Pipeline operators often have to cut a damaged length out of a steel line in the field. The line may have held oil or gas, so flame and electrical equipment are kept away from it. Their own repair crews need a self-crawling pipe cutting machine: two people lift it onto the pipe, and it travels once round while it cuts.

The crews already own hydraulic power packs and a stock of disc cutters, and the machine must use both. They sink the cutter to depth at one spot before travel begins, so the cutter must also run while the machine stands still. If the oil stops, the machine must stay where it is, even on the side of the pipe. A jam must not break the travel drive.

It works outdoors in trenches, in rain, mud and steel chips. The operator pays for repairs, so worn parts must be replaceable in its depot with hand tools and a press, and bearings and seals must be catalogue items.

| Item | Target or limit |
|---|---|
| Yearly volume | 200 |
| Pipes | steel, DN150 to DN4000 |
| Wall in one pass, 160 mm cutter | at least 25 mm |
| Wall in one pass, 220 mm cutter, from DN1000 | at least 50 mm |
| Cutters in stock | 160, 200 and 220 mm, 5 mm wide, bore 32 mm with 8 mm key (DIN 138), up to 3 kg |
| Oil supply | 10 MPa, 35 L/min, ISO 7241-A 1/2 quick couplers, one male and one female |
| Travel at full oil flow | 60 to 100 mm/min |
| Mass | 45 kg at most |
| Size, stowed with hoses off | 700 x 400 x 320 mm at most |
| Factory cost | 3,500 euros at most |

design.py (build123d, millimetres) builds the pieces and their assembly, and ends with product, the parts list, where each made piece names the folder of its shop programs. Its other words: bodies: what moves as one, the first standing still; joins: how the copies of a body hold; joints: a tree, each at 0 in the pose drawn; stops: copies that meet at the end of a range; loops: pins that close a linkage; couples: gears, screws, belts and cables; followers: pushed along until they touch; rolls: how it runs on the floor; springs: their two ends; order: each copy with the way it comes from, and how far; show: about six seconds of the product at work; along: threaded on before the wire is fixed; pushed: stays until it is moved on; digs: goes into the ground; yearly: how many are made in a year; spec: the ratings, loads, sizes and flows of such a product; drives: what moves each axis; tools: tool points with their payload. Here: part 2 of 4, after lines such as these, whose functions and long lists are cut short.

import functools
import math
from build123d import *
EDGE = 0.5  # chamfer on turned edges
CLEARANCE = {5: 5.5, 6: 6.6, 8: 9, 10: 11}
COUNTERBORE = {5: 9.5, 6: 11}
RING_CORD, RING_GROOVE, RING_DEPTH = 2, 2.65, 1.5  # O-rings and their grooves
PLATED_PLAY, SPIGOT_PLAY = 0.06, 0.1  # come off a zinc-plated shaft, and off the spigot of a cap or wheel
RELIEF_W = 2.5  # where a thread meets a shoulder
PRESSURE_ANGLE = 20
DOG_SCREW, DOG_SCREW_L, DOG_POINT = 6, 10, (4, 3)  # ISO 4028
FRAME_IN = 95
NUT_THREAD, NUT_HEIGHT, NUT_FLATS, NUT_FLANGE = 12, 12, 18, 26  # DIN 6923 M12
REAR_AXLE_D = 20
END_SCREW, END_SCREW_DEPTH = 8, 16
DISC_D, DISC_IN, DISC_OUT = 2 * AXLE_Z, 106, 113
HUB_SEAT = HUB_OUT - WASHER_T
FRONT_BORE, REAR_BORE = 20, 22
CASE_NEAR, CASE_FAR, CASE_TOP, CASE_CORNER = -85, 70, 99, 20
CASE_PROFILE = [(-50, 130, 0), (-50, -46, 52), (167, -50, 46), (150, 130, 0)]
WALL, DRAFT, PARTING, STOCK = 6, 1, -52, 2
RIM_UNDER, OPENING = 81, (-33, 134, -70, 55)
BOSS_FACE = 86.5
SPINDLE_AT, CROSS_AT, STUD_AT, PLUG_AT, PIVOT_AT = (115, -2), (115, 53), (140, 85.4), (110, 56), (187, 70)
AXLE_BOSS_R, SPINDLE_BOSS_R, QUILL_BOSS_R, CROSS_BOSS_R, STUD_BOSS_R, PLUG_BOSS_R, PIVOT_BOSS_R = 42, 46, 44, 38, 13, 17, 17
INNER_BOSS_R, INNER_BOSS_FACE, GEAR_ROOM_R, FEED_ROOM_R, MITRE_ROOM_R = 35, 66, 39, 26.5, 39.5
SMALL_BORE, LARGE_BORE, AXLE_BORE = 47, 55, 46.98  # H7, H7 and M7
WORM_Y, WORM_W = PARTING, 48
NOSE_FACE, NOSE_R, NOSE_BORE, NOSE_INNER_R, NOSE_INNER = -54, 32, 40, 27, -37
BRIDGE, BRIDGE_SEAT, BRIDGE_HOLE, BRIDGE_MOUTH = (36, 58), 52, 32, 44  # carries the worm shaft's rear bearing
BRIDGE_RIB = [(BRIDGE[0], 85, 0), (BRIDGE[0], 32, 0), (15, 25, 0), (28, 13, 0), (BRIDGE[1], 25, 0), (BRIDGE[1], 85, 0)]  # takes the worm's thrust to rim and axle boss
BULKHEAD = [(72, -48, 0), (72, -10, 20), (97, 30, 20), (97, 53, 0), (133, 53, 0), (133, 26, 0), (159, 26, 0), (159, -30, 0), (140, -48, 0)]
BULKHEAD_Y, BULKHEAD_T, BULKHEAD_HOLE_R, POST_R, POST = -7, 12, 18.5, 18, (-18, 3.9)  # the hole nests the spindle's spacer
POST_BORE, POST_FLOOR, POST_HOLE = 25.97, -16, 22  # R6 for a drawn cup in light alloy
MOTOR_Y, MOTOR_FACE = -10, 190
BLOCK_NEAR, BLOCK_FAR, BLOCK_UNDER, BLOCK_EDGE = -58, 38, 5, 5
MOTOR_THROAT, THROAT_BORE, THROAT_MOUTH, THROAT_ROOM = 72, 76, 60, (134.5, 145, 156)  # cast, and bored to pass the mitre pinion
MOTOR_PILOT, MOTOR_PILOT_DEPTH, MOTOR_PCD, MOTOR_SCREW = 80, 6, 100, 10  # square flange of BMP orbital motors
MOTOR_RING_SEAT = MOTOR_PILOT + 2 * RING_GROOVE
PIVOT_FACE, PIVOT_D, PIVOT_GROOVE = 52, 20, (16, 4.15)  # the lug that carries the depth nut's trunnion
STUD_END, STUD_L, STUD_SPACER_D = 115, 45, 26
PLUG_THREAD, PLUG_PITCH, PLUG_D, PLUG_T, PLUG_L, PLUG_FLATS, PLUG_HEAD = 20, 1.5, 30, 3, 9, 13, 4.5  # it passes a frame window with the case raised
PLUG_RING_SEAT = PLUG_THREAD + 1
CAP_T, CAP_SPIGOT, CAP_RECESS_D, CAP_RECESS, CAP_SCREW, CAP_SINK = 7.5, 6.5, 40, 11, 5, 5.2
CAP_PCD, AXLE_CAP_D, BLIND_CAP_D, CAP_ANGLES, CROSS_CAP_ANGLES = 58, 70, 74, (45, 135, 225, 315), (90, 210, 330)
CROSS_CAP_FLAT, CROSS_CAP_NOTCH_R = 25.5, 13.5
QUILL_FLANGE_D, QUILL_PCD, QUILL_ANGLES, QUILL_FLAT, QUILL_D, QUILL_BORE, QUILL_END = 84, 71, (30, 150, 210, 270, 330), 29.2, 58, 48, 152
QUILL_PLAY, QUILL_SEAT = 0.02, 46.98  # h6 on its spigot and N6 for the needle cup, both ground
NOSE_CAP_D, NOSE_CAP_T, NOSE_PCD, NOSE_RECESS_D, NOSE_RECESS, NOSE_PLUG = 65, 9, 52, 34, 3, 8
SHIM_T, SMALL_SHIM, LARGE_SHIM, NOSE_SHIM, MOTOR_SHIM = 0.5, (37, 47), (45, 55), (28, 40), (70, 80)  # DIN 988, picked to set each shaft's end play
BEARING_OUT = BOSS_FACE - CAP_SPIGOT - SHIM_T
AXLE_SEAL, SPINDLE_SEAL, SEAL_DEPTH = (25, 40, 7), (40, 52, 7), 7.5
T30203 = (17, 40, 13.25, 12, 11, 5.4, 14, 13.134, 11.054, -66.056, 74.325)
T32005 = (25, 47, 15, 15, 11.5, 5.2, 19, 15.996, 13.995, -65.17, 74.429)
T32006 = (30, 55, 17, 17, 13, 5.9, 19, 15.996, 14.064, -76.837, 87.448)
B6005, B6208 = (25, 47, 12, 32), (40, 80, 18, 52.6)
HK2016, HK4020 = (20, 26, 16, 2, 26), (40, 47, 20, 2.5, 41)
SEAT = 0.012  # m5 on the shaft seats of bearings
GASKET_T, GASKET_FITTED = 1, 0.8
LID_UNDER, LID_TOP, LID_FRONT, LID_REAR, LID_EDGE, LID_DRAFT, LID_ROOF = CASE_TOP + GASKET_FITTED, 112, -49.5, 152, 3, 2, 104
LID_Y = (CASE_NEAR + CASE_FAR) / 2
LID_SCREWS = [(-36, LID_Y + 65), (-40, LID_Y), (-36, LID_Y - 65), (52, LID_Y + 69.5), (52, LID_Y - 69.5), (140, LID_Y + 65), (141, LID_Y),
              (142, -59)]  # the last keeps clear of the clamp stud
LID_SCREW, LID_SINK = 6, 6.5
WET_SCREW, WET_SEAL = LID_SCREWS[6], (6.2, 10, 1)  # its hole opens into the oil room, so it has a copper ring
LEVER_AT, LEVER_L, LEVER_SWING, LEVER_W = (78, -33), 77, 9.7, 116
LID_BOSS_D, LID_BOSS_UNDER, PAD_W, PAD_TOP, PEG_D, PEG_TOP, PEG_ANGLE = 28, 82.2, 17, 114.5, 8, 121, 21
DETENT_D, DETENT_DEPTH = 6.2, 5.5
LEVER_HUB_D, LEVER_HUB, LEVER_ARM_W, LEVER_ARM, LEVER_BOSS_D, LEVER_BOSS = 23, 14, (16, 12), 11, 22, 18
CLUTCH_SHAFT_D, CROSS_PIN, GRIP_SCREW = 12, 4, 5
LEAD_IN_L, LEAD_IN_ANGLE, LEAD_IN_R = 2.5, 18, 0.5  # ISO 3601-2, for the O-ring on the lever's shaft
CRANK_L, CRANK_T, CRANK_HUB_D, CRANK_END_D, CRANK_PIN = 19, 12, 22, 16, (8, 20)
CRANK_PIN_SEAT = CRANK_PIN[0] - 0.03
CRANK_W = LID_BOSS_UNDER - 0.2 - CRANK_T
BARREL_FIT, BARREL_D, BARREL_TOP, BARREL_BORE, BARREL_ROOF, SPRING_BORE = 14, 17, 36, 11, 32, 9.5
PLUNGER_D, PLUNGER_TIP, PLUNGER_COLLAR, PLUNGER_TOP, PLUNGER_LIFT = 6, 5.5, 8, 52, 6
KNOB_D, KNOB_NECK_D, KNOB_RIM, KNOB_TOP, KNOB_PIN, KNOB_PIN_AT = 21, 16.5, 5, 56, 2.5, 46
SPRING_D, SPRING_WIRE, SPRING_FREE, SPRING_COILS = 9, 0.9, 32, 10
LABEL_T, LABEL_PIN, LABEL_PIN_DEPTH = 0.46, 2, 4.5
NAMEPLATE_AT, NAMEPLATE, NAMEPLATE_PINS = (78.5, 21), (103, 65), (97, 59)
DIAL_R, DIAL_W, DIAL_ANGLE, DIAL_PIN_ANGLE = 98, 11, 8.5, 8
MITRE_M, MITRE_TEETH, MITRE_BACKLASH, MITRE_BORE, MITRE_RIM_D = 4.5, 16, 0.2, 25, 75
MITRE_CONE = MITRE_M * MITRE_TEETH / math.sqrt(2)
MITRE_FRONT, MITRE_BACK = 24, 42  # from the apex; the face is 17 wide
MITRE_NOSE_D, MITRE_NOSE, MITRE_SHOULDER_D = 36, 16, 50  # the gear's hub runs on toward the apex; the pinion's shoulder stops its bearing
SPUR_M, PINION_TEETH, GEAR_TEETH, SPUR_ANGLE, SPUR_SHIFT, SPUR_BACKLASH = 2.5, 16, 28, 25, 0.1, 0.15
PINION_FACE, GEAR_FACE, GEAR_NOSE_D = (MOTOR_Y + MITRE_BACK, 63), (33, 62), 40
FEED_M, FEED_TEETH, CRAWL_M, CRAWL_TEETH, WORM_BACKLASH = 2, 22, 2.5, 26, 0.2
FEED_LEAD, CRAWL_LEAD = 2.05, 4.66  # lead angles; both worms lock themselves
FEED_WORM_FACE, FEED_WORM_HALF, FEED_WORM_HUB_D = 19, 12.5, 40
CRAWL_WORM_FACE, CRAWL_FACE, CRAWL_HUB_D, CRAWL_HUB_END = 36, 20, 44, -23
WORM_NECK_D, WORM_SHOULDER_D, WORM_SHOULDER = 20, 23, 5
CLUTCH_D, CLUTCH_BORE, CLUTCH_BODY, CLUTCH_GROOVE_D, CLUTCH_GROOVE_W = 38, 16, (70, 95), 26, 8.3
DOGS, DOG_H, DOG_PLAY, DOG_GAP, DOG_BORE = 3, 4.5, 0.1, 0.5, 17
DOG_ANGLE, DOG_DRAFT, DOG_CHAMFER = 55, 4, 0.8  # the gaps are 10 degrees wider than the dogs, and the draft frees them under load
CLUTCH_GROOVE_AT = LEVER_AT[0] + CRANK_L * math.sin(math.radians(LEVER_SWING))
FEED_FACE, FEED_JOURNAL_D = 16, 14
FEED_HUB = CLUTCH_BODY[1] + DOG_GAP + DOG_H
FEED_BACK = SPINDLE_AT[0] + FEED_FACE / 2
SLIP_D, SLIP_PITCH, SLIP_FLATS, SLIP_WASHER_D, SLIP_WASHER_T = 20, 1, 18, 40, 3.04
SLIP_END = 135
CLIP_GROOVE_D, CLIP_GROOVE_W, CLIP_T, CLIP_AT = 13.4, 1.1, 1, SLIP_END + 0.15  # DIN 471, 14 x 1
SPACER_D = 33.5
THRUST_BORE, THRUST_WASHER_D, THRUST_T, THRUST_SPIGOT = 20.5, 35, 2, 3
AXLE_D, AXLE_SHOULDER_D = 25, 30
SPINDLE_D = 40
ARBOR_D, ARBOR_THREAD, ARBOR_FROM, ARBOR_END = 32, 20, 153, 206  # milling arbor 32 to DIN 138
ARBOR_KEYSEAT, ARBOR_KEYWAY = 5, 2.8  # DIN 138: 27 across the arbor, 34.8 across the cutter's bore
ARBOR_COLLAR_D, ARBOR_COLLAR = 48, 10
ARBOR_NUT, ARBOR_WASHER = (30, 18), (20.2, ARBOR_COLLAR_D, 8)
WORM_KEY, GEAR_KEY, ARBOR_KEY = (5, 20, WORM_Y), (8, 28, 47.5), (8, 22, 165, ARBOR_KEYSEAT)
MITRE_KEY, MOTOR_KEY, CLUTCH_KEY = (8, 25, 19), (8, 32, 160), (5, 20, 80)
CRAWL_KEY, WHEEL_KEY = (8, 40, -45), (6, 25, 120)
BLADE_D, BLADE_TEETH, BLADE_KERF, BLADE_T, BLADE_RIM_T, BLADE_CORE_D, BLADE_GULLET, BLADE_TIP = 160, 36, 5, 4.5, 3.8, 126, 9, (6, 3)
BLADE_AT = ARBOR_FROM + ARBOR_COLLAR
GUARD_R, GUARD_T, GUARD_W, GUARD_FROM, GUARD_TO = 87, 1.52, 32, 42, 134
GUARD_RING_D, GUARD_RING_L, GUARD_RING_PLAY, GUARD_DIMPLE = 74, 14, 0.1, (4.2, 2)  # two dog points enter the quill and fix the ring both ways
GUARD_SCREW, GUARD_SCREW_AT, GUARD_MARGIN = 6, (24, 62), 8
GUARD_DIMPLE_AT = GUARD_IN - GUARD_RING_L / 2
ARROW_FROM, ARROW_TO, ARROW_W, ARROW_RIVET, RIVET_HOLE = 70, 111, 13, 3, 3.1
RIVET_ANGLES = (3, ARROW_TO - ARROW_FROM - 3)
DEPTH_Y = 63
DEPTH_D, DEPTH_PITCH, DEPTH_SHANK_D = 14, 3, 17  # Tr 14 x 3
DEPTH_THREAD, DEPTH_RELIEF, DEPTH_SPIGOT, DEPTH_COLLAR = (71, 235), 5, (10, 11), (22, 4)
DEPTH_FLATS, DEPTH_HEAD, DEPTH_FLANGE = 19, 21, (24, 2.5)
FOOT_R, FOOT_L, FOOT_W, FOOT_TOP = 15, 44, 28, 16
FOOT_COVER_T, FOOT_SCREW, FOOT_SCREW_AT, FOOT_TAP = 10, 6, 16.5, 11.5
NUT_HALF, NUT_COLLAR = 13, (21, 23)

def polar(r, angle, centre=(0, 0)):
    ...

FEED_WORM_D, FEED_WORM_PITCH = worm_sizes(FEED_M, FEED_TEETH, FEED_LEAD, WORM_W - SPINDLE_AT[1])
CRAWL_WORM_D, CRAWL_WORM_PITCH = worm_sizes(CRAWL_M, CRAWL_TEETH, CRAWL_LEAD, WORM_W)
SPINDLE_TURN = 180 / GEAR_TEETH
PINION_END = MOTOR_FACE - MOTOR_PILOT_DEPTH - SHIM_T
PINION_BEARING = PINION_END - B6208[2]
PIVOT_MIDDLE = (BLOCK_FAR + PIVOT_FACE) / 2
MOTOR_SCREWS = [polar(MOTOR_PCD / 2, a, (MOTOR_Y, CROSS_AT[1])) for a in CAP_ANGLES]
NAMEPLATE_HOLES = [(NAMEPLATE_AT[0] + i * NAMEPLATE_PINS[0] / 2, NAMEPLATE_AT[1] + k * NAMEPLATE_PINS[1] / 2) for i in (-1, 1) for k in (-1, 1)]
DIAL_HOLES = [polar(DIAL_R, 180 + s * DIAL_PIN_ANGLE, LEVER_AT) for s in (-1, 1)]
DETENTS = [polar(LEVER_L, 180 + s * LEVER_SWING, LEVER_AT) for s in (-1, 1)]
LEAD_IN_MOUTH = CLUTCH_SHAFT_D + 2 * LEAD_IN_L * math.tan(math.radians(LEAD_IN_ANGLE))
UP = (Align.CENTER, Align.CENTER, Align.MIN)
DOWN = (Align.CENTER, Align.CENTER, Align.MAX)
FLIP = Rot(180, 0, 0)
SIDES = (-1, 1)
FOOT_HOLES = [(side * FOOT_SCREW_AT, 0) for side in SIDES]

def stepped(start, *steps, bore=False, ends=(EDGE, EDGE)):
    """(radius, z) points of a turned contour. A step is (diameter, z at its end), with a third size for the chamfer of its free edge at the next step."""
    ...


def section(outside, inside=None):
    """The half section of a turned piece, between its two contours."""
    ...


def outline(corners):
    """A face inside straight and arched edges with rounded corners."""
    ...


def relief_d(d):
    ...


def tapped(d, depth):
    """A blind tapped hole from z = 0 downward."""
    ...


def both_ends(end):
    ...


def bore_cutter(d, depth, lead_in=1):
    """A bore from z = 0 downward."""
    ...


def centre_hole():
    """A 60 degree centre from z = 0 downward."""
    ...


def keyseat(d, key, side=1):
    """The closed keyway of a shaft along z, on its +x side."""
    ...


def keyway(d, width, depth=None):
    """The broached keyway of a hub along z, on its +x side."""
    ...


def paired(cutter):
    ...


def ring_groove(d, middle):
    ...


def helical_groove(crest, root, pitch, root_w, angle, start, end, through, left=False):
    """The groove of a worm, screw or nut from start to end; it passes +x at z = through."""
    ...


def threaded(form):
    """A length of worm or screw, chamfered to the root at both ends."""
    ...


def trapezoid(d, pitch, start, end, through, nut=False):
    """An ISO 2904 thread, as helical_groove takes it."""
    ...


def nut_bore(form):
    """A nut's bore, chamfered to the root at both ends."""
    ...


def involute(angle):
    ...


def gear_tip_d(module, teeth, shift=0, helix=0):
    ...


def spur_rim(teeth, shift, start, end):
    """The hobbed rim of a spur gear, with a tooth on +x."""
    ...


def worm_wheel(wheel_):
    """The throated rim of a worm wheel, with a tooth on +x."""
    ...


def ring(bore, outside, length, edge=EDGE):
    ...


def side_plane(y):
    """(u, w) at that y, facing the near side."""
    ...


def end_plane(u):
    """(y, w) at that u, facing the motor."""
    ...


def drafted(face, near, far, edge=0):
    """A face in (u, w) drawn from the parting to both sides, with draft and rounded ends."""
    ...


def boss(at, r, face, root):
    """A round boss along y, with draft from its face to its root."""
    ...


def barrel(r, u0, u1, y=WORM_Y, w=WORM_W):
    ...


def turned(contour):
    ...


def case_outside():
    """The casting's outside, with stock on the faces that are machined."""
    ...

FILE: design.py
@functools.cache
def case_room():
    """The oil room as the core leaves it."""
    with BuildSketch() as profile:
        add(outline(CASE_PROFILE))
        offset(amount=-WALL)
    with BuildPart() as room:
        add(drafted(profile.face(), CASE_NEAR + WALL, CASE_FAR - WALL, CASE_CORNER - WALL))
        split(bisect_by=Plane.XY.offset(RIM_UNDER), keep=Keep.BOTTOM)
        add(boss(SPINDLE_AT, GEAR_ROOM_R, CASE_FAR - WALL + 0.5, GEAR_FACE[0] - 2))
        add(boss(CROSS_AT, MITRE_ROOM_R, MOTOR_Y + MITRE_BACK, MOTOR_Y + MITRE_FRONT - 2))
        with BuildSketch(Plane.XY.offset(RIM_UNDER)):
            with Locations(((OPENING[0] + OPENING[1]) / 2, (OPENING[2] + OPENING[3]) / 2)):
                RectangleRounded(OPENING[1] - OPENING[0], OPENING[3] - OPENING[2], 12)
        extrude(amount=CASE_TOP + 10 - RIM_UNDER)
        for at in ((0, 0), SPINDLE_AT):
            add(boss(at, INNER_BOSS_R, -INNER_BOSS_FACE, -BOSS_FACE), mode=Mode.SUBTRACT)
        add(boss(PLUG_AT, PLUG_D / 2, PLUG_L - BOSS_FACE, -BOSS_FACE), mode=Mode.SUBTRACT)
        add(barrel(FEED_ROOM_R, SPINDLE_AT[0] - INNER_BOSS_R, FEED_BACK + 2))
        add([boss(STUD_AT, STUD_BOSS_R, OPENING[2] + 8, -BOSS_FACE), boss(STUD_AT, STUD_BOSS_R, OPENING[3] + 1, BOSS_FACE)], mode=Mode.SUBTRACT)
        add(barrel(NOSE_R, NOSE_FACE, NOSE_INNER), mode=Mode.SUBTRACT)
        with BuildSketch(end_plane(BRIDGE[0])):
            with Locations((WORM_Y - NOSE_INNER_R, WORM_W)):
                SlotCenterToCenter(2 * NOSE_INNER_R, 2 * NOSE_INNER_R)
        extrude(amount=BRIDGE[1] - BRIDGE[0], mode=Mode.SUBTRACT)
        with BuildSketch(side_plane(-INNER_BOSS_FACE)):
            add(outline(BRIDGE_RIB))
        extrude(amount=BOSS_FACE - INNER_BOSS_FACE, mode=Mode.SUBTRACT)
        with BuildSketch(side_plane(BULKHEAD_Y)):
            add(outline(BULKHEAD))
            with Locations(SPINDLE_AT):
                Circle(BULKHEAD_HOLE_R, mode=Mode.SUBTRACT)
        extrude(amount=BULKHEAD_T / 2, both=True, mode=Mode.SUBTRACT)
        add(boss(CROSS_AT, POST_R + 0.2, POST[1] + STOCK, POST[0]), mode=Mode.SUBTRACT)
        add(on_end((MOTOR_Y, CROSS_AT[1]), 1, 0) * turned([(THROAT_MOUTH / 2, THROAT_ROOM[0]), *[(MITRE_ROOM_R - 0.2, u) for u in THROAT_ROOM[1:]], (MOTOR_THROAT / 2, THROAT_ROOM[2] + 3), (MOTOR_THROAT / 2, MOTOR_FACE + 10)]))
        add(on_end((WORM_Y, WORM_W), 1, 0) * turned([(BRIDGE_MOUTH / 2, BRIDGE[0]), (BRIDGE_HOLE / 2, BRIDGE[0] + (BRIDGE_MOUTH - BRIDGE_HOLE) / 2), (BRIDGE_HOLE / 2, BRIDGE[1])]))  # its mouth leads the cup in
    return room.part


def screw_ring(at, pcd, angles):
    return [polar(pcd / 2, a, at) for a in angles]


CAP_TAP, LID_TAP, MOTOR_TAP, STUD_TAP = 9.5, 11.5, 19, 19
PIVOT_DEPTH = PIVOT_FACE - BLOCK_FAR + 0.5
NEAR_SCREWS = screw_ring((0, 0), CAP_PCD, CAP_ANGLES) + screw_ring(SPINDLE_AT, CAP_PCD, CAP_ANGLES)
FAR_SCREWS = screw_ring((0, 0), CAP_PCD, CAP_ANGLES) + screw_ring(CROSS_AT, CAP_PCD, CROSS_CAP_ANGLES) + screw_ring(SPINDLE_AT, QUILL_PCD, QUILL_ANGLES)
NOSE_SCREWS = screw_ring((WORM_Y, WORM_W), NOSE_PCD, CAP_ANGLES)


def on_side(at, side, y=BOSS_FACE):
    """A place on the near (-1) or blade (1) side, with z pointing outward."""
    return Pos(at[0], side * y, at[1]) * Rot(-90 * side, 0, 0)


def on_end(at, way, u):
    """A place on the nose (-1) or motor (1) end, with z pointing outward."""
    return Pos(u, *at) * Rot(0, 90 * way, 0)


def make_gear_case():
    with BuildPart() as case:
        add(case_outside())
        add(case_room(), mode=Mode.SUBTRACT)
        with Locations((NOSE_FACE, -BOSS_FACE, -100)):
            Box(PIVOT_AT[0] + 2 * PIVOT_BOSS_R - NOSE_FACE, 2 * BOSS_FACE, CASE_TOP + 100, align=Align.MIN, mode=Mode.INTERSECT)
        with Locations((MOTOR_FACE, -BOSS_FACE, -100)):
            Box(2 * PIVOT_BOSS_R, BOSS_FACE + BLOCK_FAR, CASE_TOP + 110, align=Align.MIN, mode=Mode.SUBTRACT)
        add(boss(PIVOT_AT, PIVOT_BOSS_R + 1, PIVOT_FACE + 2 * STOCK, PIVOT_FACE), mode=Mode.SUBTRACT)
        add(boss(CROSS_AT, POST_R + 1, POST[1] + 2 * STOCK, POST[1]), mode=Mode.SUBTRACT)
        wall = BOSS_FACE - CASE_FAR + CASE_CORNER
        for place, d, depth in ((on_side((0, 0), -1), AXLE_BORE, wall), (on_side((0, 0), 1), AXLE_BORE, wall), (on_side(SPINDLE_AT, -1), SMALL_BORE, wall),
                                (on_side(SPINDLE_AT, 1), LARGE_BORE, wall), (on_side(CROSS_AT, 1), SMALL_BORE, wall),
                                (on_end((WORM_Y, WORM_W), -1, NOSE_FACE), NOSE_BORE, BRIDGE_SEAT - NOSE_FACE)):
            add(place * bore_cutter(d, depth), mode=Mode.SUBTRACT)
        with Locations(on_side(CROSS_AT, 1, POST[1])):
            add(bore_cutter(POST_BORE, POST[1] - POST_FLOOR, EDGE), mode=Mode.SUBTRACT)
            Cylinder(POST_HOLE / 2, POST[1] - POST[0] + 1, align=DOWN, mode=Mode.SUBTRACT)
        with Locations(on_end((MOTOR_Y, CROSS_AT[1]), 1, MOTOR_FACE)):
            Cylinder(MOTOR_RING_SEAT / 2, RING_DEPTH, align=DOWN, mode=Mode.SUBTRACT)
            with Locations((0, 0, -RING_DEPTH)):
                add(bore_cutter(MOTOR_PILOT, MOTOR_FACE - PINION_BEARING - RING_DEPTH, EDGE), mode=Mode.SUBTRACT)
            Cylinder(THROAT_BORE / 2, MOTOR_FACE - THROAT_ROOM[2], align=DOWN, mode=Mode.SUBTRACT)
        with Locations(on_side(PLUG_AT, -1)):
            Cylinder(PLUG_THREAD / 2, 2 * WALL, align=DOWN, mode=Mode.SUBTRACT)
            add(bore_cutter(PLUG_RING_SEAT, RING_GROOVE, 0.3), mode=Mode.SUBTRACT)
        with Locations(*[on_side(at, -1) for at in NEAR_SCREWS], *[on_side(at, 1) for at in FAR_SCREWS], *[on_end(at, -1, NOSE_FACE) for at in NOSE_SCREWS]):
            add(tapped(CAP_SCREW, CAP_TAP), mode=Mode.SUBTRACT)
        with Locations(*[(u, y, CASE_TOP) for u, y in LID_SCREWS]):
            add(tapped(LID_SCREW, LID_TAP), mode=Mode.SUBTRACT)
        with Locations(*[on_end(at, 1, MOTOR_FACE) for at in MOTOR_SCREWS]):
            add(tapped(MOTOR_SCREW, MOTOR_TAP), mode=Mode.SUBTRACT)
        with Locations(on_side(STUD_AT, -1), on_side(STUD_AT, 1)):
            add(tapped(NUT_THREAD, STUD_TAP), mode=Mode.SUBTRACT)
        with Locations(on_side(PIVOT_AT, 1, PIVOT_FACE)):
            add(bore_cutter(PIVOT_D, PIVOT_DEPTH, EDGE), mode=Mode.SUBTRACT)
        with Locations((PIVOT_AT[0], PIVOT_MIDDLE, PIVOT_AT[1])):
            Cylinder(DOG_SCREW / 2, PIVOT_BOSS_R + 1, align=UP, mode=Mode.SUBTRACT)
    return case.part


def lid_plan(z):
    with BuildSketch(Plane.XY.offset(z)) as plan:
        with Locations(((LID_FRONT + LID_REAR) / 2, LID_Y)):
            RectangleRounded(LID_REAR - LID_FRONT, CASE_FAR - CASE_NEAR, CASE_CORNER)
    return plan.sketch


def opening_plan(z):
    with BuildSketch(Plane.XY.offset(z)) as plan:
        with Locations(((OPENING[0] + OPENING[1]) / 2, (OPENING[2] + OPENING[3]) / 2)):
            RectangleRounded(OPENING[1] - OPENING[0], OPENING[3] - OPENING[2], 12)
    return plan.sketch


def lever_arc(r, angle):
    with BuildLine() as arc:
        CenterArc(LEVER_AT, r, 180 - angle, 2 * angle)
    return arc.wire()


@functools.cache
def lid_casting():
    """The lid as cast, with stock under its rim and on both ends of the lever's boss."""
    under, lean = LID_UNDER - STOCK, math.tan(math.radians(LID_DRAFT))
    with BuildPart() as lid:
        extrude(lid_plan(under), LID_TOP - under, taper=LID_DRAFT)
        fillet(lid.edges().group_by(Axis.Z)[-1], LID_EDGE)
        extrude(opening_plan(under), LID_ROOF - under, taper=2 * LID_DRAFT, mode=Mode.SUBTRACT)
        with Locations((*LEVER_AT, LID_BOSS_UNDER - STOCK)):
            Cone(LID_BOSS_D / 2 - 2, LID_BOSS_D / 2 - 2 + (LID_TOP - LID_BOSS_UNDER) * lean, LID_TOP - LID_BOSS_UNDER, align=UP)
        fillet(lid.edges().filter_by_position(Axis.Z, LID_ROOF - 0.1, LID_ROOF + 0.1), LID_EDGE)
        with Locations((*LEVER_AT, LID_TOP)):
            Cone(LID_BOSS_D / 2 + 1, LID_BOSS_D / 2 - 2, LEVER_W + STOCK - LID_TOP, align=UP)
        with BuildSketch(Plane.XY.offset(LID_TOP)):
            SlotArc(lever_arc(LEVER_L, PEG_ANGLE - 3), PAD_W + 3)
        extrude(amount=PAD_TOP - LID_TOP, taper=30)
        with Locations(*[(*polar(LEVER_L, 180 + s * PEG_ANGLE, LEVER_AT), LID_TOP) for s in (-1, 1)]):
            Cone(PEG_D / 2 + (LEVER_W - LID_TOP) * lean, PEG_D / 2 - (PEG_TOP - LEVER_W) * lean, PEG_TOP - LID_TOP, align=UP)
        fillet(lid.edges().group_by(Axis.Z)[-1], 1.5)
        deck = lid.faces().filter_by(Plane.XY).filter_by_position(Axis.Z, LID_TOP - 0.1, LID_TOP + 0.1).sort_by(SortBy.AREA)[-1]
        fillet([edge for wire in deck.inner_wires() for edge in wire.edges()], 2)
    return lid.part


def make_lid():
    with BuildPart() as lid:
        add(lid_casting())
        with BuildSketch(Plane.XY.offset(LID_UNDER)):
            Rectangle(400, 300)
            with Locations(LEVER_AT):
                Circle(LID_BOSS_D, mode=Mode.SUBTRACT)
        extrude(amount=-2 * STOCK, mode=Mode.SUBTRACT)
        with Locations((*LEVER_AT, LEVER_W + STOCK), (*LEVER_AT, LID_BOSS_UNDER - STOCK)):
            Cylinder(LID_BOSS_D, 2 * STOCK, mode=Mode.SUBTRACT)
        with Locations(LEVER_AT):
            Hole(CLUTCH_SHAFT_D / 2, 200)
        with Locations((*LEVER_AT, LID_BOSS_UNDER)):  # the shaft brings its O-ring in from below
            Cone(LEAD_IN_MOUTH / 2, CLUTCH_SHAFT_D / 2, LEAD_IN_L, align=UP, mode=Mode.SUBTRACT)
        fillet(lid.edges(Select.LAST).filter_by(GeomType.CIRCLE), LEAD_IN_R)
        with Locations(*[(u, y, LID_TOP) for u, y in LID_SCREWS]):
            CounterBoreHole(CLEARANCE[LID_SCREW] / 2, COUNTERBORE[LID_SCREW] / 2, LID_SINK)
        with Locations((*WET_SCREW, LID_TOP)):
            Hole(COUNTERBORE[LID_SCREW] / 2, LID_SINK + WET_SEAL[2])
        with Locations(*[(u, y, PAD_TOP) for u, y in DETENTS]):
            Hole(DETENT_D / 2, DETENT_DEPTH)
        with Locations(*[(u, y, LID_TOP) for u, y in NAMEPLATE_HOLES + DIAL_HOLES]):
            Hole(LABEL_PIN / 2, LABEL_PIN_DEPTH)
    return lid.part


def make_gasket():
    with BuildPart() as gasket:
        extrude(lid_plan(0), GASKET_T)
        extrude(opening_plan(0), GASKET_T, mode=Mode.SUBTRACT)
        with Locations(*LID_SCREWS):
            Hole(CLEARANCE[LID_SCREW] / 2)
    return gasket.part


def make_nameplate():
    with BuildPart() as plate:
        with BuildSketch():
            with Locations(NAMEPLATE_AT):
                RectangleRounded(*NAMEPLATE, 1)
            with Locations(*NAMEPLATE_HOLES):
                Circle(LABEL_PIN / 2 + 0.15, mode=Mode.SUBTRACT)
        extrude(amount=LABEL_T)
    return plate.part


def make_switch_plate():
    with BuildPart() as plate:
        with BuildSketch():
            SlotArc(lever_arc(DIAL_R, DIAL_ANGLE), DIAL_W)
            with Locations(*DIAL_HOLES):
                Circle(LABEL_PIN / 2 + 0.15, mode=Mode.SUBTRACT)
        extrude(amount=LABEL_T)
    return plate.part


# ================================================================ caps; z = 0 is the face of the case
def cap_outside(bore, flange, thickness=CAP_T):
    return stepped(-CAP_SPIGOT, (bore - SPIGOT_PLAY, 0), (flange, thickness), ends=(EDGE, 1))


def cap_recess(d, depth):
    return [(d / 2 + 0.3, -CAP_SPIGOT), (d / 2, 0.3 - CAP_SPIGOT), (d / 2, depth - CAP_SPIGOT), (0, depth - CAP_SPIGOT)]


CAP_GROOVE_AT = -3.2


def cap(contours, bore, pcd, angles, thickness=CAP_T):
    outside, inside = contours
    with BuildPart() as body:
        revolve(section(outside, inside if inside[-1][0] else [*inside, (0, outside[-1][1])]), Axis.Z)
        add(ring_groove(bore, CAP_GROOVE_AT), mode=Mode.SUBTRACT)
        with Locations(*[(*polar(pcd / 2, -a), thickness) for a in angles]):
            CounterBoreHole(CLEARANCE[CAP_SCREW] / 2, COUNTERBORE[CAP_SCREW] / 2, thickness - CAP_T + CAP_SINK)
    return body.part


AXLE_CAP = (cap_outside(SMALL_BORE, AXLE_CAP_D), stepped(-CAP_SPIGOT, (CAP_RECESS_D, -CAP_SPIGOT + 3), (AXLE_SHOULDER_D + 2, CAP_T - SEAL_DEPTH), (AXLE_SEAL[1], CAP_T), bore=True, ends=(0.3, EDGE)))
BLIND_CAP = (cap_outside(SMALL_BORE, BLIND_CAP_D), cap_recess(CAP_RECESS_D, CAP_RECESS))
CROSS_CAP = (cap_outside(SMALL_BORE, AXLE_CAP_D), cap_recess(CAP_RECESS_D, CAP_SPIGOT))
CROSS_CAP_NOTCH = (STUD_AT[0] - CROSS_AT[0], CROSS_AT[1] - STUD_AT[1])
NOSE_CAP = (cap_outside(NOSE_BORE, NOSE_CAP_D, NOSE_CAP_T), cap_recess(NOSE_RECESS_D, NOSE_RECESS))
QUILL_L = QUILL_END - BOSS_FACE
NEEDLES_AT = QUILL_END - SEAL_DEPTH - 0.5 - HK4020[2]
QUILL = (stepped(-CAP_SPIGOT, (LARGE_BORE - QUILL_PLAY, 0), (QUILL_FLANGE_D, CAP_T, 1), (QUILL_D - 0.05, QUILL_L)),
         stepped(-CAP_SPIGOT, (QUILL_BORE, NEEDLES_AT - BOSS_FACE - 2, 1), (QUILL_SEAT, QUILL_L - SEAL_DEPTH), (SPINDLE_SEAL[1], QUILL_L), bore=True, ends=(0.3, EDGE)))


def make_axle_cap():
    return cap(AXLE_CAP, SMALL_BORE, CAP_PCD, CAP_ANGLES)


def make_spindle_cap():
    return cap(BLIND_CAP, SMALL_BORE, CAP_PCD, CAP_ANGLES)


def make_cross_cap():
    with BuildPart() as body:
        add(cap(CROSS_CAP, SMALL_BORE, CAP_PCD, CROSS_CAP_ANGLES))
        with Locations((0, CROSS_CAP_FLAT, 0)):
            Box(AXLE_CAP_D, 20, 40, align=(Align.CENTER, Align.MIN, Align.CENTER), mode=Mode.SUBTRACT)  # clears the quill
        with Locations(CROSS_CAP_NOTCH):
            Hole(CROSS_CAP_NOTCH_R)  # clears the stud's spacer
    return body.part


def make_quill():  # its needle bearing carries the spindle 31 from the blade; it also holds the seal and the guard
    with BuildPart() as body:
        add(cap(QUILL, LARGE_BORE, QUILL_PCD, QUILL_ANGLES))
        with Locations((0, -QUILL_FLAT, 0)):
            Box(QUILL_FLANGE_D, 20, 40, align=(Align.CENTER, Align.MAX, Align.CENTER), mode=Mode.SUBTRACT)
        with Locations(*[Pos(0, 0, GUARD_DIMPLE_AT - BOSS_FACE) * Rot(0, 90 * side, 0) * Pos(0, 0, QUILL_D / 2) for side in SIDES]):
            Cylinder(GUARD_DIMPLE[0] / 2, GUARD_DIMPLE[1], align=DOWN, mode=Mode.SUBTRACT)
    return body.part


def make_nose_cap():
    with BuildPart() as body:
        add(cap(NOSE_CAP, NOSE_BORE, NOSE_PCD, CAP_ANGLES, NOSE_CAP_T))
        Hole(NOSE_PLUG / 2)
    return body.part


PLUG_CORNERS = 14.8
OIL_PLUG = stepped(-PLUG_L, (PLUG_THREAD, -RING_GROOVE, 0), (PLUG_RING_SEAT - 2 * RING_DEPTH, 0), (PLUG_D, PLUG_T, 0.8), (PLUG_CORNERS, PLUG_T + PLUG_HEAD), ends=(1, 0.8))


def make_oil_plug():  # filler and level plug; its O-ring lies in the thread's relief
    with BuildPart() as plug:
        revolve(section(OIL_PLUG), Axis.Z)
        with BuildSketch(Plane.XY.offset(PLUG_T)):
            Circle(PLUG_FLATS)
            RegularPolygon(PLUG_FLATS / 2, 6, major_radius=False, mode=Mode.SUBTRACT)
        extrude(amount=PLUG_HEAD, mode=Mode.SUBTRACT)
    return plug.part


STUD_SPACER = (NUT_THREAD + 0.2, STUD_SPACER_D, FRAME_IN - BOSS_FACE)


def make_stud_spacer():
    with BuildPart() as spacer:
        revolve(ring(*STUD_SPACER), Axis.Z)
    return spacer.part


# ================================================================ cutter drive
def mitre_point(along, rise):
    """(radius, z from the apex) of a point that far along the pitch cone, at a height that is rise at the heel."""
    share = along / MITRE_CONE
    return (share * (MITRE_CONE + rise) / math.sqrt(2), share * (MITRE_CONE - rise) / math.sqrt(2))


def mitre_flank():
    """A flank on the back cone, as (half gap, height): at the base circle, the pitch cone and above the tip."""
    angle = math.radians(PRESSURE_ANGLE)
    base, points = MITRE_CONE * math.cos(angle), []
    for r in (base + 0.2, MITRE_CONE + 0.5, MITRE_CONE + MITRE_M + 1):
        half = (math.pi * MITRE_M / 2 + MITRE_BACKLASH) / (2 * MITRE_CONE) + involute(math.acos(base / r)) - involute(angle)
        points.append((r * math.sin(half), r * math.cos(half) - MITRE_CONE))
    return points


def mitre_gap_face():
    """A tooth gap at the heel, with a full round root."""
    low, middle, top = mitre_flank()
    with BuildLine() as line:
        for side in (-1, 1):
            ThreePointArc(*[(side * across, rise) for across, rise in (low, middle, top)])
        ThreePointArc(low, (0, low[1] - 0.9 * low[0]), (-low[0], low[1]))
        Line(top, (-top[0], top[1]))
    return Face(line.wire())


MITRE_TOE = MITRE_FRONT * math.sqrt(2) / (MITRE_CONE + 1.2 * MITRE_M)  # the share of the cone at which the gaps' roots run out
MITRE_TIP = mitre_point(MITRE_CONE, MITRE_M)
MITRE_RIM = [(MITRE_FRONT * MITRE_TIP[0] / MITRE_TIP[1], MITRE_FRONT), (MITRE_RIM_D / 2, MITRE_RIM_D / 2 * MITRE_TIP[1] / MITRE_TIP[0]),
             (MITRE_RIM_D / 2, sum(MITRE_TIP) - MITRE_RIM_D / 2), (sum(MITRE_TIP) - MITRE_BACK, MITRE_BACK)]
MITRE_GEAR = ([*stepped(MITRE_NOSE, (MITRE_NOSE_D, MITRE_FRONT), ends=(0.3, 0)), *MITRE_RIM], stepped(MITRE_NOSE, (MITRE_BORE, MITRE_BACK), bore=True))
MITRE_PINION = ([*MITRE_RIM, *stepped(MITRE_BACK, (MITRE_SHOULDER_D, PINION_BEARING - CROSS_AT[0]), (B6208[0] + SEAT, PINION_END - CROSS_AT[0]), ends=(0, EDGE))],
                stepped(MITRE_FRONT, (MITRE_BORE, PINION_END - CROSS_AT[0]), bore=True))


def mitre(contours):
    pitch_line = Vector(1, 0, 1).normalized()
    with BuildPart() as gap:
        loft([Plane(pitch_line * MITRE_CONE * share, (0, 1, 0), pitch_line * -1) * scale(mitre_gap_face(), share, about=(0, 0, 0), mode=Mode.PRIVATE).face() for share in (MITRE_TOE - 0.01, 1.06)], ruled=True)
    with BuildPart() as gear:
        revolve(section(*contours), Axis.Z)
        with PolarLocations(0, MITRE_TEETH, 180 / MITRE_TEETH):
            add(gap.part, mode=Mode.SUBTRACT)
    return gear.part


def make_mitre_gear():
    with BuildPart() as gear:
        add(mitre(MITRE_GEAR))
        add(paired(keyway(MITRE_BORE, MITRE_KEY[0])), mode=Mode.SUBTRACT)
    return gear.part


def make_mitre_pinion():  # runs in a ball bearing of its own, which takes its thrust and leaves 3 kN of side load to the motor
    with BuildPart() as pinion:
        add(mitre(MITRE_PINION))
        add(keyway(MITRE_BORE, MOTOR_KEY[0]), mode=Mode.SUBTRACT)
    return pinion.part


MITRE_SEAT = MOTOR_Y + MITRE_NOSE
CROSS_BEARING = BEARING_OUT - T32005[2]
CROSS_SHAFT_SEATS = ((HK2016[0] - 0.01, MITRE_SEAT), (MITRE_BORE - 0.01, PINION_FACE[0]), (T32005[0] + 7, CROSS_BEARING), (T32005[0] + SEAT, BEARING_OUT))
CROSS_SHAFT = stepped(POST[0], *CROSS_SHAFT_SEATS[:2], (gear_tip_d(SPUR_M, PINION_TEETH, SPUR_SHIFT), PINION_FACE[1], 0), *CROSS_SHAFT_SEATS[2:], ends=(1, EDGE))


def make_cross_shaft():
    with BuildPart() as shaft:
        revolve(section(stepped(POST[0], *CROSS_SHAFT_SEATS[:2], (T32005[0] + 7, PINION_FACE[1]), *CROSS_SHAFT_SEATS[2:], ends=(1, EDGE))), Axis.Z)
        add(spur_rim(PINION_TEETH, SPUR_SHIFT, *PINION_FACE))
        add(paired(keyseat(MITRE_BORE, MITRE_KEY)), mode=Mode.SUBTRACT)
    return shaft.part


THRUST_RING = (stepped(-THRUST_SPIGOT, (POST_BORE + 0.06, 0), (THRUST_WASHER_D, THRUST_T), ends=(0.3, 0.3)), stepped(-THRUST_SPIGOT, (THRUST_BORE, THRUST_T), bore=True, ends=(EDGE, EDGE)))


def make_thrust_washer():  # pressed into the post, and lying on its face; the mitre gear's hard nose runs on it at 4 MPa
    with BuildPart() as washer:
        revolve(section(*THRUST_RING), Axis.Z)
    return washer.part


SPINDLE_BEARING = BEARING_OUT - T32006[2]
SPINDLE_GEAR = (stepped(GEAR_FACE[0], (gear_tip_d(SPUR_M, GEAR_TEETH, -SPUR_SHIFT), GEAR_FACE[1], 0), (GEAR_NOSE_D, SPINDLE_BEARING), ends=(0, 0)),
                stepped(GEAR_FACE[0], (T32006[0], SPINDLE_BEARING), bore=True))


def make_spindle_gear():
    with BuildPart() as gear:
        add(spur_rim(GEAR_TEETH, -SPUR_SHIFT, *GEAR_FACE))
        revolve(section(stepped(GEAR_FACE[1], (GEAR_NOSE_D, SPINDLE_BEARING), ends=(0, 0))), Axis.Z)
        revolve(section(SPINDLE_GEAR[1]), Axis.Z, mode=Mode.SUBTRACT)
        add(paired(keyway(T32006[0], GEAR_KEY[0])), mode=Mode.SUBTRACT)
    return gear.part


FEED_WORM_IN = WORM_Y + FEED_WORM_HALF
SPINDLE_START, SPINDLE_STEP = -BEARING_OUT + 0.6, FEED_WORM_IN + 0.5
ARBOR_STACK = BLADE_AT + BLADE_T + ARBOR_COLLAR
ARBOR_SHOULDER = ARBOR_STACK - 0.5
SPINDLE = stepped(SPINDLE_START, (T32005[0] + SEAT, -CROSS_BEARING), (T32005[0] - 0.02, SPINDLE_STEP, 1.5), (T32006[0] - 0.02, SPINDLE_BEARING), (T32006[0] + SEAT, BEARING_OUT),
                  (SPINDLE_D - 0.01, ARBOR_FROM, 1), (ARBOR_D - 0.02, ARBOR_SHOULDER), (ARBOR_THREAD, ARBOR_END), ends=(EDGE, 2))
SPINDLE_KEYS = ((T32006[0], GEAR_KEY), (T32005[0], WORM_KEY), (ARBOR_D, ARBOR_KEY))


def make_spindle():
    with BuildPart() as spindle:
        revolve(section(SPINDLE), Axis.Z)
        add([*paired(keyseat(*SPINDLE_KEYS[0])), *[keyseat(d, key) for d, key in SPINDLE_KEYS[1:]]], mode=Mode.SUBTRACT)
        with Locations((0, 0, ARBOR_END)):
            add(centre_hole(), mode=Mode.SUBTRACT)
        with Locations(Pos(0, 0, SPINDLE_START) * Rot(180, 0, 0)):
            add(tapped(END_SCREW, END_SCREW_DEPTH), mode=Mode.SUBTRACT)
    return spindle.part


SPINDLE_SPACER = (T32006[0] + 0.1, SPACER_D, GEAR_FACE[0] - FEED_WORM_IN, 0.3)


def make_spindle_spacer():  # the feed worm's key passes through it and the gear at any angle
    with BuildPart() as spacer:
        revolve(ring(*SPINDLE_SPACER), Axis.Z)
    return spacer.part


ARBOR_SPACER = (ARBOR_D, ARBOR_COLLAR_D, ARBOR_COLLAR)


def make_arbor_collar():
    with BuildPart() as collar:
        revolve(ring(*ARBOR_SPACER), Axis.Z)
        add(keyway(ARBOR_D, ARBOR_KEY[0], ARBOR_KEYWAY), mode=Mode.SUBTRACT)
    return collar.part

def make_arbor_washer():
    with BuildPart() as washer:
        revolve(ring(*ARBOR_WASHER), Axis.Z)
    return washer.part


# ================================================================ crawl drive
def worm_thread(module, d, pitch, face, middle, through, left=False):
    dedendum = 1.2 * module
    return (d + 2 * module, d - 2 * dedendum, pitch, pitch / 2 - 2 * dedendum * math.tan(math.radians(PRESSURE_ANGLE)), 2 * PRESSURE_ANGLE, middle - face / 2, middle + face / 2, through, left)


FEED_THREAD = worm_thread(FEED_M, FEED_WORM_D, FEED_WORM_PITCH, FEED_WORM_FACE, WORM_Y, WORM_Y - FEED_WORM_PITCH * (90 + SPINDLE_TURN) / 360, left=True)
CRAWL_THREAD = worm_thread(CRAWL_M, CRAWL_WORM_D, CRAWL_WORM_PITCH, CRAWL_WORM_FACE, 0, CRAWL_WORM_PITCH * (CRAWL_TEETH / 4 % 1))
FEED_WHEEL = (FEED_M, FEED_TEETH, -FEED_LEAD, FEED_WORM_D, FEED_FACE, SPINDLE_AT[0])
CRAWL_WHEEL = (CRAWL_M, CRAWL_TEETH, CRAWL_LEAD, CRAWL_WORM_D, CRAWL_FACE, WORM_Y)
FEED_WORM_BORE = stepped(WORM_Y - FEED_WORM_HALF, (T32005[0], FEED_WORM_IN), bore=True)


def make_feed_worm():
    with BuildPart() as worm:
        revolve(section(stepped(WORM_Y - FEED_WORM_HALF, (FEED_WORM_HUB_D, FEED_WORM_IN))), Axis.Z)
        add(threaded(FEED_THREAD))
        revolve(section(FEED_WORM_BORE), Axis.Z, mode=Mode.SUBTRACT)
        add(keyway(T32005[0], WORM_KEY[0]), mode=Mode.SUBTRACT)
    return worm.part


DOG_HALF_GAP = 180 / DOGS - DOG_ANGLE / 2


def dog_flanks(height, reach=CLUTCH_D, aside=0):
    """A gap between two dogs at that height over its floor: one flank's outer end, the apex, the other flank's end."""
    wider = aside + DOG_PLAY / 2 + (height - (DOG_H + DOG_GAP) / 2) * math.tan(math.radians(DOG_DRAFT)) + max(0, height - DOG_H + DOG_CHAMFER)
    apex = (-wider / math.sin(math.radians(DOG_HALF_GAP)), 0)
    return [polar(reach, DOG_HALF_GAP, apex), apex, polar(reach, -DOG_HALF_GAP, apex)]


def dog_gap():
    """Its floor lies on z = 0."""
    with BuildPart() as gap:
        for height in (0, DOG_H - DOG_CHAMFER, DOG_H + 0.1):
            with BuildSketch(Plane.XY.offset(height)):
                Polygon(*dog_flanks(height), align=None)
        loft(ruled=True)
    return gap.part


FEED_FRONT = FEED_BACK - FEED_FACE
SLIP_FLATS_FROM = FEED_BACK - 0.5
FEED_HUB_TURNED = (stepped(FEED_HUB - DOG_H, (CLUTCH_D, FEED_FRONT), (SLIP_D - SPIGOT_PLAY, SLIP_END), ends=(EDGE, 0.7)),
                   stepped(FEED_HUB - DOG_H, (DOG_BORE, FEED_HUB), (FEED_JOURNAL_D, SLIP_END), bore=True, ends=(0, 0.3)))
FEED_WHEEL_BORE = stepped(FEED_FRONT, (SLIP_D, FEED_BACK), bore=True)


def make_feed_hub():
    with BuildPart() as hub:
        revolve(section(*FEED_HUB_TURNED), Axis.Z)
        with Locations(Pos(0, 0, FEED_HUB) * FLIP), PolarLocations(0, DOGS):
            add(dog_gap(), mode=Mode.SUBTRACT)
        with Locations((0, 0, SLIP_FLATS_FROM)), GridLocations(0, SLIP_FLATS + SLIP_D, 1, 2):
            Box(SLIP_D, SLIP_D, SLIP_END - SLIP_FLATS_FROM, align=UP, mode=Mode.SUBTRACT)
    return hub.part


def make_feed_wheel():
    with BuildPart() as wheel_:
        add(worm_wheel(FEED_WHEEL))
        revolve(section(FEED_WHEEL_BORE), Axis.Z, mode=Mode.SUBTRACT)
    return wheel_.part


def make_slip_washer():  # turns with the hub, so spring and nut don't rub
    with BuildSketch() as hole:
        Circle(SLIP_D / 2 + 0.15)
        Rectangle(2 * SLIP_D, SLIP_FLATS + 0.3, mode=Mode.INTERSECT)
    with BuildPart() as washer:
        Cylinder(SLIP_WASHER_D / 2, SLIP_WASHER_T, align=UP)
        extrude(hole.sketch, SLIP_WASHER_T, mode=Mode.SUBTRACT)
    return washer.part


CLUTCH_END = CLUTCH_BODY[1] + DOG_H
CLUTCH_GROOVE = (CLUTCH_GROOVE_AT - CLUTCH_GROOVE_W / 2, CLUTCH_GROOVE_AT + CLUTCH_GROOVE_W / 2)
CLUTCH_SLEEVE = (stepped(CLUTCH_BODY[0], (CLUTCH_D, CLUTCH_GROOVE[0], 0), (CLUTCH_GROOVE_D, CLUTCH_GROOVE[1], 0), (CLUTCH_D, CLUTCH_END)), stepped(CLUTCH_BODY[0], (CLUTCH_BORE, CLUTCH_END), bore=True))


def make_clutch_sleeve():
    with BuildPart() as sleeve:
        revolve(section(*CLUTCH_SLEEVE), Axis.Z)
        with Locations((0, 0, CLUTCH_BODY[1])), PolarLocations(0, DOGS, 180 / DOGS):
            add(dog_gap(), mode=Mode.SUBTRACT)
        add(paired(keyway(CLUTCH_BORE, CLUTCH_KEY[0])), mode=Mode.SUBTRACT)
    return sleeve.part


WORM_FRONT = NOSE_FACE + CAP_SPIGOT + SHIM_T
WORM_SEATS = (WORM_FRONT + T30203[2], BRIDGE_SEAT - T30203[2])
WORM_END = CLIP_AT + 4
WORM_SHAFT_FRONT = stepped(WORM_FRONT + 0.5, (T30203[0] + SEAT, WORM_SEATS[0]), (WORM_SHOULDER_D, WORM_SEATS[0] + WORM_SHOULDER), (WORM_NECK_D, CRAWL_THREAD[5]), ends=(EDGE, 0))
WORM_SHAFT_REAR = stepped(CRAWL_THREAD[6], (WORM_NECK_D, WORM_SEATS[1] - WORM_SHOULDER), (WORM_SHOULDER_D, WORM_SEATS[1]), (T30203[0] + SEAT, BRIDGE_SEAT),
                          (CLUTCH_BORE - 0.04, FEED_HUB - 0.1), (FEED_JOURNAL_D - 0.04, WORM_END), ends=(0, EDGE))


def make_worm_shaft():
    with BuildPart() as shaft:
        revolve(section(WORM_SHAFT_FRONT), Axis.Z)
        revolve(section(WORM_SHAFT_REAR), Axis.Z)
        add(paired(keyseat(CLUTCH_BORE, CLUTCH_KEY)), mode=Mode.SUBTRACT)
        with Locations((0, 0, WORM_END), Pos(0, 0, WORM_SHAFT_FRONT[0][1]) * FLIP):
            add(centre_hole(), mode=Mode.SUBTRACT)
        with BuildSketch(Plane.XY.offset(CLIP_AT)):
            Circle(FEED_JOURNAL_D)
            Circle(CLIP_GROOVE_D / 2, mode=Mode.SUBTRACT)
        extrude(amount=CLIP_GROOVE_W, mode=Mode.SUBTRACT)
        add(threaded(CRAWL_THREAD))
    return shaft.part


AXLE_BEARING = BEARING_OUT - B6005[2]
CRAWL_WHEEL_HUB = stepped(-AXLE_BEARING, (B6005[3], 2.5 - AXLE_BEARING), (CRAWL_HUB_D, CRAWL_HUB_END))
CRAWL_WHEEL_BORE = stepped(-AXLE_BEARING, (AXLE_D, CRAWL_HUB_END), bore=True)


def make_crawl_wheel():  # when the feed slips, its teeth bear 80 MPa in shear and 670 on their flanks; in a usual cut, a quarter and a half of that
    with BuildPart() as wheel_:
        add(worm_wheel(CRAWL_WHEEL))
        revolve(section(CRAWL_WHEEL_HUB), Axis.Z)
        revolve(section(CRAWL_WHEEL_BORE), Axis.Z, mode=Mode.SUBTRACT)
        add(keyway(AXLE_D, CRAWL_KEY[0]), mode=Mode.SUBTRACT)
    return wheel_.part


AXLE_END = HUB_SEAT - 0.3
FRONT_AXLE = stepped(-AXLE_END, (FRONT_BORE - 0.02, -DISC_IN), (AXLE_D - 0.04, -BEARING_OUT), (AXLE_D, CRAWL_HUB_END), (AXLE_SHOULDER_D, AXLE_BEARING),
                     (AXLE_D, BEARING_OUT), (AXLE_D - 0.04, DISC_IN), (FRONT_BORE - 0.02, AXLE_END))


def make_front_axle():
    with BuildPart() as axle:
        revolve(section(FRONT_AXLE), Axis.Z)
        add([keyseat(AXLE_D, CRAWL_KEY), keyseat(FRONT_BORE, WHEEL_KEY), keyseat(FRONT_BORE, WHEEL_KEY, -1)], mode=Mode.SUBTRACT)
        with Locations(*both_ends(AXLE_END)):
            add(tapped(END_SCREW, END_SCREW_DEPTH), mode=Mode.SUBTRACT)
    return axle.part


# ================================================================ clutch lever; z = 0 is the lever's underside
def link_plan(length, first_d, second_d):
    """Two round ends joined by tangents."""
    angle = math.degrees(math.acos((first_d - second_d) / 2 / length))
    with BuildSketch() as plan:
        Circle(first_d / 2)
        with Locations((length, 0)):
            Circle(second_d / 2)
        Polygon(polar(first_d / 2, angle), polar(first_d / 2, -angle), polar(second_d / 2, -angle, (length, 0)), polar(second_d / 2, angle, (length, 0)), align=None)
    return plan.sketch


def lever_plan():
    with BuildSketch() as plan:
        Circle(LEVER_HUB_D / 2)
        with Locations((LEVER_L, 0)):
            Circle(LEVER_BOSS_D / 2)
        Polygon((0, LEVER_ARM_W[0] / 2), (0, -LEVER_ARM_W[0] / 2), (LEVER_L, -LEVER_ARM_W[1] / 2), (LEVER_L, LEVER_ARM_W[1] / 2), align=None)
        fillet(plan.vertices().filter_by(lambda v: abs(v.Y) > 1), 6)
    return plan.sketch


def make_lever():
    with BuildPart() as lever:
        extrude(lever_plan(), LEVER_ARM)
        Cylinder(LEVER_HUB_D / 2, LEVER_HUB, align=UP)
        Hole(CLUTCH_SHAFT_D / 2)
        with Locations((LEVER_L, 0)):
            Cylinder(LEVER_BOSS_D / 2, LEVER_BOSS, align=UP)
            Hole(BARREL_FIT / 2)
        with Locations(Pos(0, 0, LEVER_HUB / 2) * Rot(90, 0, 0)):
            Hole(CROSS_PIN / 2)
        with Locations(Pos(LEVER_L, 0, LEVER_BOSS / 2) * Rot(90, 0, 0)):
            Cylinder(GRIP_SCREW / 2, LEVER_BOSS_D, align=UP, mode=Mode.SUBTRACT)
    return lever.part


CRANK_Z = CRANK_W - LEVER_W
CLUTCH_RING_AT = -10
CLUTCH_SHAFT = stepped(CRANK_Z, (CLUTCH_SHAFT_D - PLATED_PLAY, LEVER_HUB))


def make_clutch_shaft():
    with BuildPart() as shaft:
        revolve(section(CLUTCH_SHAFT), Axis.Z)
        add(ring_groove(CLUTCH_SHAFT_D, CLUTCH_RING_AT), mode=Mode.SUBTRACT)
        with Locations(Pos(0, 0, LEVER_HUB / 2) * Rot(90, 0, 0), Pos(0, 0, CRANK_Z + CRANK_T / 2) * Rot(0, 90, 0)):
            Hole(CROSS_PIN / 2)
    return shaft.part


def make_crank():
    with BuildPart() as crank:
        extrude(link_plan(CRANK_L, CRANK_HUB_D, CRANK_END_D), CRANK_T)
        Hole(CLUTCH_SHAFT_D / 2)
        with Locations((CRANK_L, 0)):
            Hole(CRANK_PIN_SEAT / 2)
        with Locations(Pos(0, 0, CRANK_T / 2) * Rot(90, 0, 0)):
            Hole(CROSS_PIN / 2)
    return crank.part


BARREL = (stepped(0.5, (BARREL_FIT - PLATED_PLAY, LEVER_BOSS), (BARREL_D, BARREL_TOP)),
          stepped(0.5, (BARREL_BORE, PLUNGER_COLLAR + PLUNGER_LIFT, 0), (SPRING_BORE, BARREL_ROOF, 0), (PLUNGER_D, BARREL_TOP), bore=True, ends=(0.3, 0)))
PLUNGER = stepped(-PLUNGER_TIP, (PLUNGER_D, 1), (BARREL_BORE - 0.15, PLUNGER_COLLAR, 0), (PLUNGER_D - PLATED_PLAY, PLUNGER_TOP), ends=(0.8, EDGE))
KNOB = (stepped(BARREL_TOP, (KNOB_D, BARREL_TOP + KNOB_RIM, 1), (KNOB_NECK_D, KNOB_TOP - KNOB_RIM, 1), (KNOB_D, KNOB_TOP), ends=(1, 1)),
        [(PLUNGER_D / 2, BARREL_TOP), (PLUNGER_D / 2, PLUNGER_TOP + 0.5), (0, PLUNGER_TOP + 0.5), (0, KNOB_TOP)])


def make_grip_barrel():
    with BuildPart() as body:
        revolve(section(*BARREL), Axis.Z)
    return body.part


def make_plunger():
    with BuildPart() as pin:
        revolve(section(PLUNGER), Axis.Z)
        with Locations(Pos(0, 0, KNOB_PIN_AT) * Rot(90, 0, 0)):
            Hole(KNOB_PIN / 2)
    return pin.part


def make_knob():
    with BuildPart() as knob:
        revolve(section(*KNOB), Axis.Z)
        with Locations(Pos(0, 0, KNOB_PIN_AT) * Rot(90, 0, 0)):
            Hole(KNOB_PIN / 2)
    return knob.part


def make_plunger_spring():
    with BuildPart() as spring:
        Cylinder(SPRING_D / 2, BARREL_ROOF - PLUNGER_COLLAR, align=UP)
        Hole(SPRING_D / 2 - SPRING_WIRE)
    return spring.part


# ================================================================ depth screw; z = 0 is level with the rear axle
DEPTH_SCREW_THREAD = trapezoid(DEPTH_D, DEPTH_PITCH, *DEPTH_THREAD, DEPTH_THREAD[1])
DEPTH_SCREW_FOOT = stepped(FOOT_TOP, (DEPTH_COLLAR[0], FOOT_TOP + DEPTH_COLLAR[1]), (DEPTH_SHANK_D - 0.1, DEPTH_THREAD[0] - DEPTH_RELIEF), (DEPTH_SCREW_THREAD[1] - 0.2, DEPTH_THREAD[0]), ends=(EDGE, 0))
DEPTH_SCREW_TOP = stepped(DEPTH_THREAD[1], (relief_d(DEPTH_SPIGOT[0]), DEPTH_THREAD[1] + RELIEF_W, 0), (DEPTH_SPIGOT[0], DEPTH_THREAD[1] + DEPTH_SPIGOT[1]), ends=(0, 1))


def make_depth_screw():
    with BuildPart() as screw:
        revolve(section(DEPTH_SCREW_FOOT), Axis.Z)
        revolve(section(DEPTH_SCREW_TOP), Axis.Z)
        add(threaded(DEPTH_SCREW_THREAD))
    return screw.part


DEPTH_CORNERS = 21.5
DEPTH_HEAD_TURNED = (stepped(0, (*DEPTH_FLANGE,), (DEPTH_CORNERS, DEPTH_HEAD), ends=(EDGE, 1.3)), stepped(0, (DEPTH_SPIGOT[0], DEPTH_HEAD), bore=True, ends=(0, 0)))


def make_depth_head():  # screwed on, and jammed by a set screw from above
    with BuildPart() as head:
        revolve(section(*DEPTH_HEAD_TURNED), Axis.Z)
        with BuildSketch(Plane.XY.offset(DEPTH_FLANGE[1])):
            Circle(DEPTH_FLATS)
            RegularPolygon(DEPTH_FLATS / 2, 6, major_radius=False, mode=Mode.SUBTRACT)
        extrude(amount=DEPTH_HEAD, mode=Mode.SUBTRACT)
    return head.part


def foot_outline():
    return outline([(-FOOT_L / 2, FOOT_TOP, 0), (-FOOT_L / 2, -FOOT_R, FOOT_R), (FOOT_L / 2, -FOOT_R, FOOT_R), (FOOT_L / 2, FOOT_TOP, 0)])


def make_depth_foot():  # the screw lies along z, the rear axle along y
    with BuildPart() as foot:
        extrude(Plane.XZ * foot_outline(), FOOT_W / 2, both=True)
        with Locations(Plane.XZ):
            Hole(REAR_AXLE_D / 2)
        with Locations((0, 0, FOOT_TOP)), Locations(*FOOT_HOLES):
            add(tapped(FOOT_SCREW, FOOT_TAP), mode=Mode.SUBTRACT)
    return foot.part


FOOT_POCKET = (DEPTH_COLLAR[0] + 0.5, DEPTH_COLLAR[1] + 0.1)


def make_foot_cover():  # holds the screw's collar down on the foot
    with BuildPart() as cover:
        Box(FOOT_L, FOOT_W, FOOT_COVER_T, align=UP)
        Hole(DEPTH_SHANK_D / 2)
        Cylinder(FOOT_POCKET[0] / 2, FOOT_POCKET[1], align=UP, mode=Mode.SUBTRACT)
        with Locations(*FOOT_HOLES):
            Hole(CLEARANCE[FOOT_SCREW] / 2)
    return cover.part


NUT_W = 2 * (DEPTH_Y - PIVOT_FACE)
DEPTH_NUT_THREAD = trapezoid(DEPTH_D, DEPTH_PITCH, -NUT_HALF, NUT_HALF, 0, nut=True)
DEPTH_NUT_BORE = [*nut_bore(DEPTH_NUT_THREAD), (DEPTH_NUT_THREAD[1] / 2 + 0.1, NUT_COLLAR[1])]
TRUNNION_GROOVE = PIVOT_MIDDLE - DEPTH_Y - PIVOT_GROOVE[1] / 2
TRUNNION = stepped(BLOCK_FAR + 0.5 - DEPTH_Y, (PIVOT_D - 0.04, TRUNNION_GROOVE, 0), (PIVOT_GROOVE[0], TRUNNION_GROOVE + PIVOT_GROOVE[1], 0), (PIVOT_D - 0.04, -NUT_W / 2), ends=(EDGE, 0))


def make_depth_nut():  # the screw lies along z, the trunnion along y; a dog point in its groove keeps it in the lug
    with BuildPart() as nut:
        Box(2 * NUT_HALF, NUT_W, 2 * NUT_HALF)
        Cylinder(NUT_COLLAR[0] / 2, NUT_COLLAR[1], align=UP)
        revolve(Rot(-90, 0, 0) * section(TRUNNION), Axis.Y)
        revolve(section(DEPTH_NUT_BORE), Axis.Z, mode=Mode.SUBTRACT)
        add(helical_groove(*DEPTH_NUT_THREAD), mode=Mode.SUBTRACT)
    return nut.part


# ================================================================ guard; x, y are u, w about the spindle
def make_guard_hood():
    with BuildPart() as hood:
        with BuildSketch(Plane.XZ):
            with Locations((GUARD_R, 0)):
                Rectangle(GUARD_T, GUARD_W, align=Align.MIN)
        revolve(axis=Axis.Z, revolution_arc=GUARD_TO - GUARD_FROM)
        with Locations(*[Rot(0, 0, GUARD_TO - ARROW_TO + a) * Pos(GUARD_R, 0, GUARD_W / 2) * Rot(0, 90, 0) for a in RIVET_ANGLES]):
            Hole(RIVET_HOLE / 2, 5)
    return hood.part


GUARD_HALF = GUARD_SCREW_AT[0] + GUARD_MARGIN
